Subject: 15 kV loadbreak elbow connector

We supply electric utilities and need a loadbreak elbow connector: the plug that ends one underground cable and pushes onto the bushing of a pad-mounted transformer. A lineman plugs and pulls it with an insulated stick, on a live line carrying up to 200 A. We expect to sell 100,000 a year and can pay about 30 US dollars each.

The system is 14.4 kV between phases, 8.3 kV to earth, 60 Hz. IEEE 386 applies, with a 95 kV impulse, 10 kA for ten cycles, an operating pull of 222 to 890 N and a proof pull of 2,224 N for one minute. The body must be earthed through a 14 AWG drain wire. Crews must be able to check for voltage without unplugging it, and to replace arc-worn contact parts without cutting the cable.

The bushing follows IEEE 386 figure 5. Measured from its shoulder, which is 65.5 mm across, the cone tapers from 41 to 32 mm over 78 mm. A 27 mm groove lies at 81.5 mm, and the 31 mm nose ends at 87.5 mm. These are nominal sizes. The bore takes a 12.7 mm contact. Copper must reach 72 mm in from the nose, and the bore is clear for 135 mm.

The cable has a 1/0 AWG stranded aluminium conductor, up to 9.4 mm across, and measures 16.1 to 23 mm over its insulation. It leaves at right angles to the bushing. Our stick hooks need a 14 mm opening wherever they take hold.

In the cabinet, nothing may stand more than 210 mm out from the bushing's shoulder, and neighbouring bushings leave 85 mm of width. Please stay under 1.1 kg, as it is handled at the end of a long stick. Cabinets flood, and see −40 to +65 °C.

# The design

**What the stick, the water and 95 kV ask for**

Three loads set the design. The impulse puts 95 kV between the conductor and an earthed surface that people stand beside. The proof pull puts 2,224 N into whatever the hook holds. Opening at 200 A draws an arc that must end inside the bushing.

Flooding rules out insulating with air once the elbow is mated. The joints to bushing and cable are rubber squeezed onto a solid face, with silicone grease. I use EPDM throughout, insulating or carbon-loaded, because the pieces then cure together and stay elastic in the cold.

**A live screen inside an earthed skin**

Air round the lug and the bushing's nose would discharge under voltage. A conductive rubber insert therefore encloses both and takes the conductor's voltage. The whole voltage then falls across solid insulation between this insert and a conductive skin.

I allow 13 kV/mm on average at impulse, so 95 / 13 gives 7.3 mm, and I make the thinnest place 7.5 mm. On the cable leg the insert's radius is 12 mm and the skin's inside radius 20.3 mm. The stress at the insert there is 95 / (12 × ln(20.3/12)) = 15 kV/mm. Another 5 mm of rubber all round would lower it, but over some 38,000 mm² of surface it adds about 230 g and breaks the mass limit.

The insert's ends are rounded and curl away from the bores, so that the field peaks in solid rubber and not along a joint. Between live and earthed ends there are 58 mm along the cable and 62.5 mm along the bushing's axis.

**Why the skin comes in two**

Conductive paint would be cheaper than a moulded skin, but it would crack where the rubber stretches. I choose a moulded skin 3.2 mm thick.

Toward the cable it must taper gently down to the cable's own screen. In one piece, a core 40.6 mm across would have to leave through a 15 mm neck. So a separate cable entrance carries the taper. Its collar laps the shield by 10 mm, is stretched 0.6 mm a side and is bonded with conductive cement. Two tabs with 4.5 mm holes take the drain wire.

The entrance's 15 mm bore passes the 14.5 mm lug and grips the smallest cable by 1.1 mm.

**Holding the bushing, then letting go suddenly**

The socket and cuff are 1.2 mm smaller across than the bushing, which makes the seal. For holding I compare a sprung latch with a rubber ring moulded into the insert. A latch adds pieces and needs working from the end of a stick, so the price favours the ring.

The ring's rounded crest is 27 mm across and must stretch over the 31 mm nose. Its entry side slopes at about 36° to the axis. Its holding side stands at 55° to the axis, so it resists until the pull has built up and then releases at once. That sudden release gives the contacts their speed without a spring.

**From aluminium strands to a copper pin**

In a flooded cabinet, a copper barrel would make the aluminium strands corrode. An aluminium lug would put the probe's thread and seat in soft, oxidising metal. I join the two metals by friction welding, with an aluminium barrel on a copper head. The barrel's section is 87 mm², or 2.3 A/mm² at 200 A.

The probe must be replaceable. A push-fit pin is quicker to change, but its light contact force is doubtful at 10 kA. A 3/8-16 thread tightened to 13.6 N·m clamps the shoulder with about 13.6 / (0.2 × 0.0095) = 7,100 N. The 7.5 mm thread relief alone would carry 4.5 A/mm². With the 46 mm² seat sharing the current, this falls to 2.2.

A bent wire hooked into the rod's 3.3 mm cross hole would be the cheapest wrench. But at 13.6 N·m a wire that fits the hole, with a section modulus of 3.5 mm³, would see 13,600 / 3.5 = 3,900 MPa, twice what spring wire stands, and a probe left loose would overheat at 200 A. So the kit's wrench is a steel tube, 13 mm inside and 19 mm outside, that slides over the probe. It isn't in the model yet, whose notes still name a wire. Two hardened pegs, 3.2 mm thick, pass through its wall and reach 3 mm into the cross hole from both sides. Each carries 13,600 / (2 × 4.85) = 1,400 N and bends at 1,400 × 1.65 / 3.2 = 720 MPa, which hardened steel stands. On the copper it presses with 1,400 / (3.2 × 3) = 146 MPa on average.

Sprung rockers hold the pegs in, and a squeeze on their outer ends lifts them out. With the pegs lifted the wrench is 29 mm across, and the socket is 36 mm wide there.

**Leading the arc out**

Copper ends 72 mm inside the nose, as asked. Beyond it an acetal follower of the same 12.7 mm diameter runs on for 50.5 mm. On opening, the copper leaves the contact first and the arc is drawn along the acetal, which gives off gas that cools it. The tip lies 122.5 mm inside the nose, within the clear bore. A glass-fibre pin carries the follower and is crimped into the rod.

**The eye that takes the pull**

The eye stands on the socket's axis, so that a pull doesn't tilt the elbow. A steel plate 4 mm thick and 46 mm wide, set on edge in the rubber, would press with 2,224 / 184 = 12 MPa. I fold a 2 mm stainless strip double instead and turn its ends out into two feet. They press on about 1,500 mm² and bring the pressure down to 1.5 MPa. Stamping and folding suit the price better than a cast ring.

**Reading the voltage through a cap**

A brass terminal in the insulation faces the insert across 7.5 mm and picks up voltage through about 1 pF. A conductive cap earths it until the hook takes the cap off.

Set on the side of the elbow, the cap would make it 107 mm wide, against 85 allowed. The eye reaches 175.5 mm out from the shoulder, and the cap with its collar is 46.5 mm tall. Stacked on the socket's axis, they would stand 222 mm out, against 210. So it sits beside the eye, over the cable leg.

**Making 100,000 a year**

The rubber pieces, except the bands, are injection moulded. That asks for cores that draw straight, fairly even walls, and undercuts shallow enough to strip. The insulation is injected last, under vacuum, between the cured pieces. Two white bands, cut from extruded tube, mark the rating.

The lug's two slugs and the terminal are cold headed. The probe is turned from hard-drawn copper and tinned. The follower is injected round its pin, which is sawn from pultruded rod. Nothing in the elbow itself is bought ready-made. Grease, the wrench and a jacket seal are bought for the kit.

**Order of assembly**

1. Mould the shield round the eye ring; mould the insert, entrance and cap.
2. Work the insert in through the socket's mouth, arm folded. Cement the entrance on.
3. Hold the terminal on a peg, inject the insulation and cure it. Fit the bands.
4. Weld the lug, turn off the flash, then drill and tap it. Mould the follower on its pin and crimp the pin into the rod.
5. In the field, crimp the lug to the cable and push it in, flat toward the socket. Screw in the probe, snap on the cap and earth a tab.

**Check against the brief**

- **Standing out from the shoulder:** met, 183 mm to the top of the cap's eye, against 210.
- **Width:** met, 74 mm at the rib, against 85.
- **Mass:** met, 930 g against 1,100.
- **Hook openings:** met only as drawn, 14 mm at both eyes, with nothing to spare, so neither may be moulded small. Both holes must be drawn larger by the moulding tolerance.
- **Contact reach and bore:** met at nominal sizes, 72 mm of copper for the 72 asked, and 122.5 mm to the tip in a bore clear for 135. The lug sits in soft rubber, so the reach is to be gauged on samples.
- **Changing worn parts:** to be tested. The probe unscrews through the socket, and at 13.6 N·m the tube wrench's pegs see 720 MPa. The wrench costs more than a bent wire. Its torque is to be tested, and so is the wear at the edges of the cross hole.
- **Earthed body:** the tabs take the wire; the skin's resistance, across the cemented lap, is to be tested. The last 16.5 mm, the cuff, is insulating.
- **200 A:** the sections are sized for it. The temperature rise, and making and breaking under load, are to be tested.
- **95 kV:** to be tested. I estimate a local peak of 22 kV/mm at the insert's ends. The AC withstand and partial discharge tests of IEEE 386 are open too.
- **10 kA for ten cycles:** to be tested. The barrel's metal warms by only about 26 K, but the crimp decides.
- **Operating pull:** to be tested, estimated at 340 N.
- **Proof pull:** to be tested. Under an even 1.5 MPa the feet see some 250 MPa beside their bends, and annealed 304 may yield at 205. The strip must therefore be quarter-hard or thicker before release. The bond between skin and insulation carries the load on.
- **Voltage check:** to be tested with the crews' detectors.
- **Cable range:** the bore fits the smallest. It stretches 53% on the largest, so the push-on force is to be tested. The lug's 10 mm bore takes the 9.4 mm conductor.
- **Flooding and temperature:** to be tested.
- **Price:** not costed, so the 30 dollars aren't shown. The moulded locking ring, the stamped eye ring and the headed blanks serve it.
- **100,000 a year:** not shown. The number of mould cavities must be worked out from the cure times.

The bushing's sizes are nominal, so the fit on every bushing that figure 5 allows is not yet met. Before the cores are cut, the socket's squeeze, the ring's grip and the copper's reach must be worked out at both ends of the toleranced sizes in figure 5. The model's socket still follows the nominal sizes.

design.py (build123d, millimetres) builds the pieces and their assembly, and ends with product, the parts list, where each made piece names the folder of its shop programs. Its other words: bodies: what moves as one, the first standing still; joins: how the copies of a body hold; joints: a tree, each at 0 in the pose drawn; holds_by: the pair that keeps a setting, or hand, or load; stops: copies that meet at the end of a range; order: each copy with the way it comes from, and how far; show: about six seconds of the product at work; stands: false if it is held, hung or bolted down; mounted: what a wall, door or bench holds; set: formed after fitting; comes_out: pulls right out; part_of: the larger machine; in_place: wound, tied or threaded where it sits; yearly: how many are made in a year; spec: the ratings, loads, sizes and flows of such a product; tools: tool points with their payload.

FILE: design.py
from math import cos, radians, sin, tan

from build123d import *


# The origin is where the two axes cross: the cable leg runs along +X, the socket opens toward -Y.

# Socket leg
WALL = 3.2  # of the conductive skin, which is moulded in two so that its cores can be drawn
TOP_Y, TOP_R = 28.5, 27
CROWN = 5.5  # the skin's top, which holds the eye ring's feet
KNEE_Y, KNEE_BLEND, LEG_R = -52, 250, 34.5
RIB_Y, RIB_W, RIB_R = -63, 7, 37
LEG_BLEND = 3.5
BUTTON_X, BUTTON_R, BUTTON_T, BUTTON_NECK_R, BUTTON_NECK_L = -39, 10, 5.5, 6, 3

# Grip bar and pulling eye
BAR_Y, BAR_W, BAR_T, BAR_BLEND = 37, 51, 13, 1.5
EYE_Y, EYE_FOOT_W, EYE_TOP_W, EYE_T = 62.5, 32, 25, 10
HOOK_Y, HOOK_W, HOOK_H = 46.5, 14, 14
HOOK_LAND = 0.7  # a step round the hole, where the mould shuts on the ring
POST_PLAY = 0.2  # the ring's hole is this much larger a side, to slip over the mould's post
RING_T, RING_BEND, RING_COVER, RING_SHOULDER_Y = 2, 2, 1, 34
RING_LEAN = 3.5  # its leaves lean together, so that their heels prop each other
FOOT_Y, FOOT_W, FOOT_Z, FOOT_R = 24.5, 46, 22, 17
FOOT_HOLE, FOOT_HOLE_X, FOOT_HOLE_Z = 5, 7, 12

SHOULDER_D, CONE_FOOT_D, CONE_TIP_D, CONE_L = 65.5, 41, 32, 78
GROOVE_D, GROOVE_L, BUSHING_NOSE_D, BUSHING_L = 27, 81.5, 31, 87.5  # from its shoulder; the groove where its flanks meet
SQUEEZE = 1.2  # cuff, cone and locking ring are this much smaller across than the bushing

# Socket and cuff
FACE_Y, CUFF_Y, CUFF_R = -125, -108.5, 36.5
RECESS_Y = -113
RECESS_R, MOUTH_R, CONE_END_R, LOCK_R, FLOOR_R = (
    (d - SQUEEZE) / 2 for d in (SHOULDER_D, CONE_FOOT_D, CONE_TIP_D, GROOVE_D, BUSHING_NOSE_D))
CONE_END_Y, LOCK_Y, FLOOR_Y = (RECESS_Y + length for length in (CONE_L, GROOVE_L, BUSHING_L))
LOCK_FLANK = 55  # the locking ring's holding side, from the axis
THROAT_R, POCKET_Y, POCKET_R = 7, 13.2, 5.1  # they clear the probe and its pilot

# Cable leg
ARM_R = 23.5
ARM_X = 93  # the shield ends under the collar
COLLAR_X, COLLAR_END_X, COLLAR_R = 83, 100, 27.5
BAND_W, BAND_T, BAND_PITCH, BAND_PLAY = 3.2, 1.5, 7, 0.2
TAPER_X, TAPER_R = 104.5, 19
NECK_X, NECK_R = 152, 11.2
FLARE_X, FLARE_R, END_X, BEAD_W, BEAD_R = 176, 13.2, 190, 3, 14.5
TAB_X, TAB_Y, TAB_R, TAB_T, TAB_HOLE, TAB_ROOT_X, TAB_ROOT_W = 117.5, 23.5, 6, 6, 4.5, 114, 20
TAB_BLEND = 1
CABLE_R, LEAD_IN_R = 7.5, 11.5  # clears the lug, and stretches over cable insulation of 16.1 to 23
SCREEN_X = 146  # from here on the earthed skin grips the cable
GRIP = 0.6  # collar, bands and cap press on their seats by this much a side

# Inner insert
CAGE_R, CAGE_X = 12, 88
CUP_R, CUP_Y, DOME_R, DOME_Y = 20.5, -46, 14, 15.5
RIM_OUT, RIM_IN, RIM_SINK = 2.8, 2, 0.55  # radii of both ends; the inner one meets the bore at 45 degrees
NEST_GRIP, NEST_PLAY, NEST_LEAD = 0.25, 0.5, 3  # round the lug's tab: a side, at its end, and the lead-in

# Test point
TEST_X, TEST_Y, TEST_R, TEST_BLEND = 53, 29, 18, 0.8
SPIGOT_Y, SPIGOT_R, BOSS_R, SNAP_Y, SNAP_R = 38.5, 16.2, 13, 33.5, 14.2
SNAP_FLANK, VENT_W = 0.5, 1.5
PLATE_Y, PLATE_R, PLATE_T, STEM_R, TERMINAL_Y = 19.5, 11, 3, 5, 41
PEG_R, PEG_DEPTH = 2.5, 12  # the terminal's hole for the mould's peg
PAD_R, PAD_PRESS = 5, 0.8  # the cap's pad presses on the terminal
CAP_RIM_Y, CAP_SHOULDER_Y, CAP_CROWN_Y, CAP_TURN = 29.3, 43, 48.5, -32
CAP_EYE_Y, CAP_EYE_R, CAP_EYE_T, CAP_HOLE = 56, 14, 7, 14

# Bimetal lug for 1/0 AWG or 50 mm2
LUG_D, LUG_X0, FLAT_X, FLAT_Y, WELD_X = 14.5, -9, 11, -4.5, 17
BARREL_L, BARREL_BORE, BARREL_DEPTH, DRILL_POINT = 52, 10, 46, 140
CHAMFER, COUNTERSINK_D = 0.8, 9.8

# Probe: 1/2 inch contact, 3/8-16 UNC thread
PROBE_D, TIP_Y, NOSE_L, NOSE_D = 12.7, -148, 7, 10
THREAD_D, THREAD_PITCH, THREAD_L = 9.525, 25.4 / 16, 11.5
PILOT_D, STUD_L, RELIEF_D, RELIEF_L = 7.5, 17, 7.5, 2.5
ROD_L, ROD_BREAK = 93, 0.3
WRENCH_Z, WRENCH_D = 77, 3.3  # for a wrench that reaches down beside the follower, with a hook 8 long
PIN_D, PIN_SEAT, PIN_BORE, PIN_BORE_L, TIP_COVER = 7, 12, 7.2, 12.5, 3
KEY_D, KEY_W, CRIMP_Z, KEY_Z, CRIMP_D = 6, 4, -5.5, 7, 12  # the pin's grooves for crimp and follower

FOLLOWER_L = FLAT_Y - TIP_Y - ROD_L
PIN_END = FOLLOWER_L - TIP_COVER
BAND_XS = [(COLLAR_X + COLLAR_END_X + side * BAND_PITCH) / 2 for side in (-1, 1)]
LAP_R = ARM_R - GRIP
AXIS_Z = RIB_R
RING_Z, LEAN = RING_BEND + RING_T, radians(RING_LEAN)
FOLD_Y = EYE_Y - RING_COVER - RING_Z
LEAF_L = (FOLD_Y - FOOT_Y - RING_Z - (RING_Z + RING_BEND) * sin(LEAN)) / cos(LEAN)  # between fold and heel
FROM_HOOK = Pos(0, -HOOK_Y)  # shield and eye ring have their origin in the hook's hole


def both_sides(*corners):
    return [*corners, *[(-x, *rest) for x, *rest in reversed(corners)]]


def hook_corners(margin=0):
    x, y = HOOK_W / 2 + margin, HOOK_H / 2 + margin
    return both_sides((x, HOOK_Y - y, 2 + margin), (x, HOOK_Y + y, 6.5 + margin))


# The edge of one leaf of the eye ring, from its shoulder up to the fold
LEAF_EDGE = [(FOOT_W / 2, RING_SHOULDER_Y, 2.5), (EYE_FOOT_W / 2, RING_SHOULDER_Y, 2.5),
             (EYE_TOP_W / 2 - RING_COVER, FOLD_Y)]


def outline(*corners):
    """A face in XY through corners (x, y) or (x, y, fillet radius)."""
    with BuildSketch() as sketch:
        Polygon(*[c[:2] for c in corners], align=None)
        for x, y, radius in (c for c in corners if len(c) == 3):
            fillet(sketch.vertices().sort_by_distance((x, y, 0))[0], radius)
    return sketch.face()


def slab(face, thickness, radius=1.2):
    """A plate about the XY plane, with rounded edges."""
    with BuildPart() as plate:
        extrude(face, thickness / 2, both=True)
        fillet(plate.edges().filter_by(Plane.XY), radius)
    return plate.part


def socket_leg(inset):
    with BuildPart() as leg:
        revolve(outline((0, CUFF_Y), (inset - LEG_R, CUFF_Y), (inset - LEG_R, KNEE_Y, KNEE_BLEND),
                        (inset - TOP_R, TOP_Y - inset, 0.8), (0, TOP_Y - inset)), Axis.Y)
    return leg.part


def elbow(inset):
    """The two blended legs, inset from the shield's outside."""
    with BuildPart() as legs:
        add(socket_leg(inset))
        with BuildSketch(Plane.YZ):
            Circle(ARM_R - inset)
        extrude(amount=ARM_X)
        fillet(legs.edges().filter_by(GeomType.BSPLINE), LEG_BLEND)
    return legs.part


def shield_room():
    """The inside of the shield, up to its crown."""
    with BuildPart() as room:
        add(elbow(WALL))
        split(bisect_by=Plane.XZ.offset(CROWN - TOP_Y))
    return room.part


def socket_room():
    """Cuff recess, cone, locking ring, and the probe's throat and pocket."""
    flank_y = LOCK_Y + (FLOOR_R - LOCK_R) / tan(radians(LOCK_FLANK))
    throat_y = FLAT_Y + NEST_GRIP + 1
    with BuildPart() as room:
        revolve(outline((0, FACE_Y), (RECESS_R + 1.3, FACE_Y), (RECESS_R, FACE_Y + 1.5, 2), (RECESS_R, RECESS_Y, 4),
                        (MOUTH_R, RECESS_Y, 3), (CONE_END_R, CONE_END_Y, 1.5), (LOCK_R, LOCK_Y, 1.5),
                        (FLOOR_R, flank_y, 1), (FLOOR_R, FLOOR_Y, 2), (THROAT_R, FLOOR_Y, 1),
                        (THROAT_R, throat_y), (POCKET_R, throat_y), (POCKET_R, POCKET_Y, 1), (0, POCKET_Y)), Axis.Y)
    return room.part


def cable_room():
    """The bore for lug and cable. It ends in a nest that grips the lug's tab, takes its voltage and turns its flat to the socket."""
    end_x, lead_x = LUG_X0 - NEST_PLAY, FLAT_X - NEST_PLAY
    nest_r, key_y = LUG_D / 2 - NEST_GRIP, FLAT_Y + NEST_GRIP
    with BuildPart() as room:
        revolve(outline((end_x, 0), (end_x, nest_r, 0.8), (lead_x, nest_r), (lead_x + NEST_LEAD, CABLE_R),
                        (SCREEN_X, CABLE_R), (SCREEN_X, 0)), Axis.X)
        key = outline((end_x, -CABLE_R), (lead_x, -CABLE_R), (lead_x - NEST_LEAD, key_y), (end_x, key_y))
        extrude(key, CABLE_R, both=True, mode=Mode.SUBTRACT)
    return room.part


def cage():
    """The outside of the inner insert. Its ends curl away from both bores, so that the field peaks in solid rubber."""
    cup_r = CONE_END_R + (MOUTH_R - CONE_END_R) * (CONE_END_Y - CUP_Y - RIM_IN) / CONE_L - RIM_SINK
    arm_r = CABLE_R - RIM_SINK
    with BuildPart() as body:
        revolve(outline((0, CUP_Y + RIM_OUT), (-cup_r, CUP_Y + RIM_OUT), (-cup_r, CUP_Y, RIM_IN), (-CUP_R, CUP_Y, RIM_OUT),
                        (-CUP_R, FLOOR_Y, 20), (-DOME_R, DOME_Y, 7), (0, DOME_Y)), Axis.Y)
        revolve(outline((0, 0), (0, CAGE_R), (CAGE_X, CAGE_R, RIM_OUT), (CAGE_X, arm_r, RIM_IN),
                        (CAGE_X - RIM_OUT, arm_r), (CAGE_X - RIM_OUT, 0)), Axis.X)
    return body.part


def stress_cone():
    """The insulation inside the cable entrance, which leads the earthed skin down to the cable's screen."""
    with BuildPart() as cone:
        revolve(outline((ARM_X, 0), (ARM_X, ARM_R - WALL), (COLLAR_END_X - 2, ARM_R - WALL, 4),
                        (TAPER_X - 1, TAPER_R - WALL, 6), (SCREEN_X - 3, CABLE_R + 1.8, 4),
                        (SCREEN_X, CABLE_R), (SCREEN_X, 0)), Axis.X)
    return cone.part


def test_boss():
    with BuildPart() as boss:
        with BuildSketch(Plane.XZ), Locations((TEST_X, 0)):
            Circle(BOSS_R)
        extrude(amount=-SPIGOT_Y)
    return boss.part


def shield_body():
    """The outside of the shield."""
    head_x = BUTTON_X + BUTTON_T
    with BuildPart() as body:
        add(elbow(0))
        # Rib
        revolve(outline((1 - LEG_R, RIB_Y - RIB_W / 2), (-RIB_R, RIB_Y - RIB_W / 4, 2),
                        (-RIB_R, RIB_Y + RIB_W / 4, 2), (1 - LEG_R, RIB_Y + RIB_W / 2)), Axis.Y)
        # Button
        revolve(outline((BUTTON_X, 0), (BUTTON_X, BUTTON_R, 2.7), (head_x, BUTTON_R, 2.5), (head_x, BUTTON_NECK_R, 1),
                        (head_x + BUTTON_NECK_L, BUTTON_NECK_R, 2), (-TOP_R, BUTTON_R), (-TOP_R, 0)), Axis.X)
        # Grip bar and pulling eye
        add(slab(outline(*both_sides((BAR_W / 2 + 0.5, TOP_Y - 2), (BAR_W / 2, BAR_Y, 2))), BAR_T))
        root = outline(*both_sides((BAR_T, TOP_Y - 1), (BAR_T, TOP_Y), (BAR_T / 2, TOP_Y, BAR_BLEND), (BAR_T / 2, TOP_Y + 2)))
        extrude(Plane.ZY * root, BAR_W / 2 - 1, both=True)
        eye = outline(*both_sides((EYE_FOOT_W / 2 + 3, BAR_Y - 2), (EYE_FOOT_W / 2, BAR_Y + 1, 3), (EYE_TOP_W / 2, EYE_Y, 2)))
        add(slab(eye - outline(*hook_corners(HOOK_LAND)), EYE_T, 0.9))
        # Test collar with the cap's groove
        collar = outline((0, 0), (TEST_R, 0), (TEST_R, TEST_Y, 0.6), (SNAP_R, TEST_Y), (SNAP_R, SNAP_Y),
                         (SPIGOT_R, SNAP_Y + SNAP_FLANK, 0.5), (SPIGOT_R, SPIGOT_Y, 1.5), (0, SPIGOT_Y))
        revolve(Pos(TEST_X, 0) * collar, Axis((TEST_X, 0, 0), (0, 1, 0)))
        fillet(body.edges(Select.NEW), TEST_BLEND)
        # A notch lets the air out from under the cap until its rib drops into the groove
        with Locations((TEST_X, SNAP_Y, SNAP_R + 0.3)):
            Box(VENT_W, SPIGOT_Y - SNAP_Y, WALL, align=(Align.CENTER, Align.MIN, Align.MIN), mode=Mode.SUBTRACT)
    return body.part


def eye_web():
    """Between the ring's leaves the rubber reaches right up to the hook's hole."""
    with BuildPart() as web:
        extrude(outline(*hook_corners(2 * HOOK_LAND)) - outline(*hook_corners()), RING_Z, both=True)
        leaves = outline(*both_sides((RING_Z - LEAF_L * tan(LEAN), FOLD_Y - LEAF_L), (RING_Z, FOLD_Y)))
        extrude(Plane.ZY * leaves, HOOK_W, both=True, mode=Mode.INTERSECT)
    return web.part


def make_eye_ring():
    """One strip, folded double over the hook. Its two feet spread the pull over the whole crown, and rubber keys through them."""
    with BuildPart() as ring:
        with BuildSketch(FROM_HOOK * Plane.ZY):
            with BuildLine():
                middle = RING_BEND + RING_T / 2
                fold = JernArc((0, FOLD_Y + middle), (1, 0), middle, -90 - RING_LEAN)
                side = PolarLine(fold @ 1, LEAF_L, direction=fold % 1)
                heel = JernArc(side @ 1, side % 1, middle, 90 + RING_LEAN)
                Line(heel @ 1, (FOOT_Z, FOOT_Y + RING_T / 2))
            trace(line_width=RING_T)
            mirror(about=Plane.YZ)
        extrude(amount=FOOT_W / 2, both=True)
        fillet([edge for edge in ring.edges().filter_by(Axis.Y) if abs(edge.center().Z) > FOOT_Z - 1], FOOT_R)
        leaf = outline(*both_sides((FOOT_W / 2, FOOT_Y), *LEAF_EDGE, (LEAF_EDGE[-1][0], EYE_Y)))
        extrude(FROM_HOOK * (leaf - outline(*hook_corners(POST_PLAY))), TOP_R, both=True, mode=Mode.INTERSECT)
        with BuildSketch(Plane.XZ), GridLocations(2 * FOOT_HOLE_X, 2 * FOOT_HOLE_Z, 2, 2):
            Circle(FOOT_HOLE / 2)
        extrude(amount=HOOK_Y, mode=Mode.SUBTRACT)
    return ring.part


def make_shield():
    """The earthed skin."""
    with BuildPart() as shield:
        add([FROM_HOOK * shield_body(), FROM_HOOK * eye_web()])
        for room in (FROM_HOOK * shield_room(), FROM_HOOK * test_boss(), make_eye_ring()):
            add(room, mode=Mode.SUBTRACT)
    return shield.part


def make_cable_entrance():
    """The earthed skin's taper. Its collar is stretched over the shield and bonded, and carries the earth from the tabs to it."""
    with BuildPart() as entrance:
        revolve(outline((COLLAR_X, LAP_R, 1), (COLLAR_X, COLLAR_R, 1.5), (COLLAR_END_X, COLLAR_R, 2),
                        (COLLAR_END_X, ARM_R + 0.5), (TAPER_X, TAPER_R), (NECK_X, NECK_R), (FLARE_X, NECK_R),
                        (END_X - BEAD_W, FLARE_R), (END_X - BEAD_W, BEAD_R, 1.2), (END_X, BEAD_R, 1.4),
                        (END_X, LEAD_IN_R, 1), (FLARE_X, CABLE_R, 20), (ARM_X, CABLE_R), (ARM_X, LAP_R)), Axis.X)
        # Earth tabs for a 14 AWG drain wire
        with BuildSketch(mode=Mode.PRIVATE) as tab:
            with Locations((TAB_X, TAB_Y)):
                Circle(TAB_R)
            with Locations((TAB_ROOT_X, NECK_R)):
                Rectangle(TAB_ROOT_W, WALL)
            make_hull()
        with Locations(Rot(0, 0, 0), Rot(180, 0, 0)):
            add(slab(tab.face(), TAB_T))
        fillet(entrance.edges(Select.NEW), TAB_BLEND)
        with Locations((TAB_X, TAB_Y), (TAB_X, -TAB_Y)):
            Hole(TAB_HOLE / 2)
        add(stress_cone(), mode=Mode.SUBTRACT)
        # Seats of the two bands
        with BuildSketch(), Locations(*[(x, COLLAR_R) for x in BAND_XS]):
            Rectangle(BAND_W + 2 * BAND_PLAY, 2 * (BAND_T - GRIP))
        revolve(axis=Axis.X, mode=Mode.SUBTRACT)
    return entrance.part


def make_inner_insert():
    """A Faraday cage round the lug and the bushing's nose, with the locking ring."""
    with BuildPart() as insert:
        add(cage())
        for room in (socket_room(), cable_room()):
            add(room, mode=Mode.SUBTRACT)
    return insert.part


def terminal_section():
    return outline((0, PLATE_Y), (PLATE_R, PLATE_Y, 1.4), (PLATE_R, PLATE_Y + PLATE_T, 1.4),
                   (STEM_R, PLATE_Y + PLATE_T, 0.8), (STEM_R, TERMINAL_Y, 0.5), (PEG_R, TERMINAL_Y, 0.3),
                   (PEG_R, TERMINAL_Y - PEG_DEPTH, 0.5), (0, TERMINAL_Y - PEG_DEPTH))


def make_test_terminal():
    """Its plate faces the insert as a capacitor of about 1.1 pF, against 8.5 pF to the shield."""
    with BuildPart() as terminal:
        revolve(terminal_section(), Axis.Y)
    return terminal.part


def make_insulation():
    """Fills the skin, and forms the socket and the cuff."""
    with BuildPart() as insulation:
        for room in (shield_room(), stress_cone(), test_boss()):
            add(room)
        revolve(outline((0, FACE_Y), (-CUFF_R, FACE_Y, 0.8), (-CUFF_R, CUFF_Y, 1.2), (0, CUFF_Y)), Axis.Y)
        for room in (cage(), socket_room(), cable_room(), Pos(TEST_X, 0) * make_test_terminal()):
            add(room, mode=Mode.SUBTRACT)
        # The mould's peg keeps the terminal's hole free
        with Locations(Pos(TEST_X, TERMINAL_Y) * Rot(-90, 0, 0)):
            Hole(PEG_R + 1, PEG_DEPTH + 1)
    return insulation.part


def cap_room():
    # A rib seals on the groove's floor, and a pad earths the terminal
    rib, pad = SNAP_R - GRIP, TERMINAL_Y - PAD_PRESS
    with BuildPart() as room:
        revolve(outline((0, CAP_RIM_Y), (SPIGOT_R, CAP_RIM_Y), (rib, SNAP_Y - 1.5), (rib, SNAP_Y), (SNAP_R, SNAP_Y),
                        (SPIGOT_R, SNAP_Y + SNAP_FLANK), (SPIGOT_R, pad + 1, 1.5), (PAD_R, pad + 4.5, 1),
                        (PAD_R - 1, pad), (0, pad)), Axis.Y)
    return room.part


def make_test_cap():
    with BuildPart() as cap:
        revolve(outline((0, CAP_RIM_Y), (TEST_R, CAP_RIM_Y, 0.6), (TEST_R, CAP_SHOULDER_Y, 1.5),
                        (1.5, CAP_CROWN_Y), (0, CAP_CROWN_Y)), Axis.Y)
        # Eye for the stick's hook
        with BuildSketch(mode=Mode.PRIVATE) as eye:
            add(outline(*both_sides((TEST_R - 1, SPIGOT_Y, 1.5), (TEST_R - 1, CAP_SHOULDER_Y, 3),
                                    (CAP_EYE_R, CAP_CROWN_Y + 2, 15), (CAP_EYE_R, CAP_EYE_Y + CAP_EYE_R, CAP_EYE_R - 0.5))))
            with Locations((0, CAP_EYE_Y)):
                Circle(CAP_HOLE / 2, mode=Mode.SUBTRACT)
        add(slab(eye.face(), CAP_EYE_T))
        add(cap_room(), mode=Mode.SUBTRACT)
    return cap.part


def make_band():
    """Two such rings mark a three-phase loadbreak rating."""
    with BuildPart() as band:
        with BuildSketch(Plane.YZ):
            Circle(COLLAR_R)
            Circle(COLLAR_R - BAND_T, mode=Mode.SUBTRACT)
        extrude(amount=BAND_W / 2, both=True)
    return band.part


def lug_section():
    return outline((0, LUG_X0), (LUG_D / 2, LUG_X0, 1), (LUG_D / 2, WELD_X), (0, WELD_X))


def make_lug_head():
    with BuildPart() as head:
        revolve(Rot(0, 0, -90) * lug_section(), Axis.X)
        # Flat for the probe's shoulder
        with Locations((FLAT_X - LUG_D, FLAT_Y - LUG_D / 2)):
            Box(2 * LUG_D, LUG_D, LUG_D, mode=Mode.SUBTRACT)
        with Locations(Plane.XZ.offset(-FLAT_Y)):
            CounterSinkHole(THREAD_D / 2, COUNTERSINK_D / 2, counter_sink_angle=90)
    return head.part


def make_lug_barrel():
    floor = BARREL_L - BARREL_DEPTH
    point = BARREL_BORE / 2 / tan(radians(DRILL_POINT / 2))
    with BuildPart() as barrel:
        revolve(outline((0, 0), (0, LUG_D / 2), (BARREL_L, LUG_D / 2), (BARREL_L, BARREL_BORE / 2),
                        (floor, BARREL_BORE / 2), (floor - point, 0)), Axis.X)
        chamfer(barrel.edges().filter_by(GeomType.CIRCLE).group_by(Axis.X)[-1], CHAMFER)
    return barrel.part


def probe_blank():
    """The rod before it is crimped. The shoulder lies at z = 0, and relief, thread and pilot point to -Z."""
    body, crest, neck, pilot = PROBE_D / 2, THREAD_D / 2, RELIEF_D / 2, PILOT_D / 2
    with BuildPart() as rod:
        revolve(Plane.XZ * outline((0, -STUD_L), (pilot, -STUD_L), (pilot, -THREAD_L), (crest, crest - pilot - THREAD_L),
                                   (crest, -RELIEF_L), (neck, -RELIEF_L), (neck, 0), (body, 0), (body, ROD_L), (0, ROD_L)))
        chamfer(rod.edges().sort_by(Axis.Z)[0], CHAMFER)
        chamfer(rod.edges().sort_by(Axis.Z)[-1], ROD_BREAK)
        with Locations((0, 0, ROD_L)):
            Hole(PIN_BORE / 2, PIN_BORE_L)
        # Cross hole for the wire wrench
        with Locations(Plane.YZ.shift_origin((0, 0, WRENCH_Z))):
            Hole(WRENCH_D / 2)
    return rod.part


def make_probe_rod():
    with BuildPart() as rod:
        add(probe_blank())
        # The wall is crimped into the pin's groove; its sloping flanks are drawn square
        for outer, inner, mode in ((PROBE_D, CRIMP_D, Mode.SUBTRACT), (PIN_BORE, KEY_D, Mode.ADD)):
            with BuildSketch(Plane.XY.offset(ROD_L + CRIMP_Z)):
                Circle(outer / 2)
                Circle(inner / 2, mode=Mode.SUBTRACT)
            extrude(amount=KEY_W / 2, both=True, mode=mode)
    return rod.part


def make_follower_pin():
    """z = 0 is the end of the rod."""
    with BuildPart() as pin:
        with BuildSketch(Plane.XY.offset(-PIN_SEAT)):
            Circle(PIN_D / 2)
        extrude(amount=PIN_SEAT + PIN_END)
        chamfer(pin.edges().sort_by(Axis.Z)[0], CHAMFER)
        with BuildSketch(Plane.XZ), Locations((PIN_D / 2, CRIMP_Z), (PIN_D / 2, KEY_Z)):
            Rectangle(PIN_D - KEY_D, KEY_W)
        revolve(mode=Mode.SUBTRACT)
    return pin.part


def follower_body(diameter):
    with BuildPart() as body:
        revolve(Plane.XZ * outline((0, 0), (diameter / 2, 0), (diameter / 2, FOLLOWER_L - NOSE_L, 15),
                                   (NOSE_D / 2, FOLLOWER_L, 2.5), (0, FOLLOWER_L)))
    return body.part


def make_arc_follower():
    """Its surface gives off the gas that puts out the arc."""
    with BuildPart() as follower:
        add(follower_body(PROBE_D))
        add(make_follower_pin(), mode=Mode.SUBTRACT)
    return follower.part


if __name__ == "__main__":
    lying = Pos(0, 0, AXIS_Z)
    hook = lying * Pos(0, HOOK_Y)
    probe = lying * Pos(0, FLAT_Y) * Rot(90, 0, 0)
    assembly = Compound(children=[
        hook * make_shield(),  # Shield-1
        hook * make_eye_ring(),  # Eye ring-1
        lying * make_cable_entrance(),  # Cable entrance-1
        lying * make_inner_insert(),  # Inner insert-1
        lying * make_insulation(),  # Insulation-1
        lying * Pos(TEST_X, 0) * make_test_terminal(),  # Test terminal-1
        lying * Pos(TEST_X, 0) * Rot(0, CAP_TURN, 0) * make_test_cap(),  # Test cap-1
        *[lying * Pos(x, 0) * make_band() for x in BAND_XS],  # Band
        lying * make_lug_head(),  # Lug head-1
        lying * Pos(WELD_X, 0) * make_lug_barrel(),  # Lug barrel-1
        probe * make_probe_rod(),  # Probe rod-1
        probe * Pos(0, 0, ROD_L) * make_follower_pin(),  # Follower pin-1
        probe * Pos(0, 0, ROD_L) * make_arc_follower(),  # Arc follower-1
    ])

CONDUCTIVE_EPDM = {"material": "rubber EPDM", "finish": "#1c1c1f plastic"}  # carbon-loaded, conductive grade
UNC_3_8 = {"d": THREAD_D, "pitch": THREAD_PITCH}

product = {
    "name": "Loadbreak elbow connector, 15 kV 200 A",
    "yearly": 100000,
    "pieces": {
        "Shield": {"folder": "shield", **CONDUCTIVE_EPDM},
        "Cable entrance": {"folder": "cable_entrance", **CONDUCTIVE_EPDM},
        "Inner insert": {"folder": "inner_insert", **CONDUCTIVE_EPDM},
        "Test cap": {"folder": "test_cap", **CONDUCTIVE_EPDM},
        "Insulation": {"folder": "insulation", "material": "rubber EPDM", "finish": "#403d42 plastic"},
        "Band": {"folder": "band", "material": "rubber EPDM", "finish": "white plastic"},
        "Eye ring": {"folder": "eye_ring", "material": "stainless steel 304", "finish": "black paint"},  # a bonding primer
        "Test terminal": {"folder": "test_terminal", "material": "brass C260", "finish": "nickel"},
        "Lug head": {"folder": "lug_head", "material": "copper ETP", "finish": "copper",
                     "threads": [{"male": False, **UNC_3_8, "from": [0, FLAT_Y, 0], "to": [0, LUG_D / 2, 0]}]},
        "Lug barrel": {"folder": "lug_barrel", "material": "aluminium 1350", "finish": "aluminium"},
        "Probe rod": {"folder": "probe_rod", "material": "copper ETP", "finish": "tin", "set": True,  # hard drawn
                      "threads": [{"male": True, **UNC_3_8, "from": [0, 0, -RELIEF_L], "to": [0, 0, -THREAD_L]}]},
        "Follower pin": {"folder": "follower_pin", "material": "pultruded GRP", "finish": "#c8c8a0 plastic"},
        "Arc follower": {"folder": "arc_follower", "material": "acetal (POM)",  # melamine-filled grade
                         "finish": "white plastic"},
    },
    "bodies": {"housing": ["Shield-1"], "probe": ["Probe rod-1", "Follower pin-1", "Arc follower-1"], "cap": ["Test cap-1"]},
    "joins": [
        ["Shield-1", "Eye ring-1", "overmould"],
        *[["Insulation-1", copy, "overmould"] for copy in ("Shield-1", "Cable entrance-1", "Inner insert-1", "Test terminal-1")],
        ["Cable entrance-1", "Shield-1", "glue"],  # conductive EPDM cement: it seals the lap, and vulcanises with the insulation
        *[[band, "Cable entrance-1", "snap"] for band in ("Band-1", "Band-2")],  # stretched into their grooves
        ["Lug barrel-1", "Lug head-1", "weld"],  # a solid-state friction weld
        ["Lug head-1", "Inner insert-1", "press"],  # its tab is pushed into the nest by hand
        ["Arc follower-1", "Follower pin-1", "overmould"],
        ["Probe rod-1", "Follower pin-1", "crimp"],
    ],
    "joints": [
        {"name": "probe", "type": "screw", "on": "housing", "moves": "probe", "at": [0, 0, AXIS_Z], "axis": [0, -1, 0],
         "pitch": THREAD_PITCH, "range": [0, 3600], "comes_out": True},
        {"name": "cap", "type": "turn-slide", "on": "housing", "moves": "cap", "at": [TEST_X, TEST_Y, AXIS_Z], "axis": [0, 1, 0],
         "range": [0, 30], "comes_out": True, "holds_by": ["Test cap-1", "Shield-1"]},
    ],
    "stops": [{"joint": "probe", "at": 0, "between": ["Probe rod-1", "Lug head-1"]},
              {"joint": "cap.slide", "at": 0, "between": ["Test cap-1", "Test terminal-1"]}],  # a soft stop, on the pad
    "order": [
        {"put": ["Eye ring-1"]},
        {"put": ["Shield-1"], "in_place": "poured"},  # injected round the ring
        # The insert goes in at the socket's mouth; its arm is folded up on the way, which is not drawn
        {"put": ["Inner insert-1"], "from": [0, -1, 0], "travel": 130},
        {"put": ["Cable entrance-1"], "from": [1, 0, 0], "travel": 20},
        {"put": ["Test terminal-1"], "from": [0, 1, 0], "travel": 25},  # it sits on a peg of the mould
        {"put": ["Insulation-1"], "in_place": "poured"},  # injected and cured
        {"put": ["Band-1"], "from": [1, 0, 0], "travel": 115},
        {"put": ["Band-2"], "from": [1, 0, 0], "travel": 110},
        {"group": "lug", "steps": [{"put": ["Lug head-1"]}, {"put": ["Lug barrel-1"], "from": [1, 0, 0], "travel": 10}]},
        {"put": ["@lug"], "from": [1, 0, 0], "travel": 210},  # in service it is first crimped on the cable
        {"group": "probe", "steps": [{"put": ["Follower pin-1"]},
                                     # The follower is injected round the pin, not slid on
                                     {"put": ["Arc follower-1"], "from": [0, -1, 0], "travel": 55},
                                     {"put": ["Probe rod-1"], "from": [0, 1, 0], "travel": 25}]},
        {"put": ["@probe"], "from": [0, -1, 0], "travel": 140},
        {"put": ["Test cap-1"], "from": [0, 1, 0], "travel": 20},
    ],
    "show": [{"move": {"probe": 3600}, "seconds": 2}, {"move": {"probe": 0}, "seconds": 2},
             {"move": {"cap.slide": 25}, "seconds": 1}, {"move": {"cap.slide": 0}, "seconds": 1}],
    "stands": False,
    "mounted": ["Insulation-1"],  # pushed onto a bushing, and latched there by the insert's locking ring
    "part_of": "cable connection of a pad-mounted transformer",
    "spec": {
        "volts": 14400, "amps": 200, "hz": 60, "ka": 10, "bil_kv": 95, "watts_lost": 2, "cooling": "AN",  # 8.3 kV to earth
        "ip": 68,  # on its bushing and cable
        "size": [END_X - BUTTON_X, CAP_EYE_Y + CAP_EYE_R - TIP_Y, 2 * RIB_R], "grams": 930,
        "mates": [["Insulation-1", "IEEE 386 figure 5 loadbreak interface", [0, RECESS_Y, AXIS_Z], [0, -1, 0]],
                  ["Cable entrance-1", "shielded cable, 16.1 to 23 over its insulation", [END_X, 0, AXIS_Z], [1, 0, 0]],
                  ["Lug barrel-1", "conductor 1/0 AWG", [WELD_X + BARREL_L, 0, AXIS_Z], [1, 0, 0]]],
        # Under load with an insulated stick; there is no latch to work
        "swap": {"pull": [0, 1, 0], "grip": "Eye ring-1", "release": "the locking ring yields to a pull", "live": True, "tools": True},
        "loads": [{"on": "Eye ring-1", "newtons": 2224, "way": [0, 1, 0], "at": [0, HOOK_Y + HOOK_H / 2, AXIS_Z]},
                  {"joint": "probe", "newton_metres": 13.6}],  # by the wire wrench in the rod's cross hole
    },
}
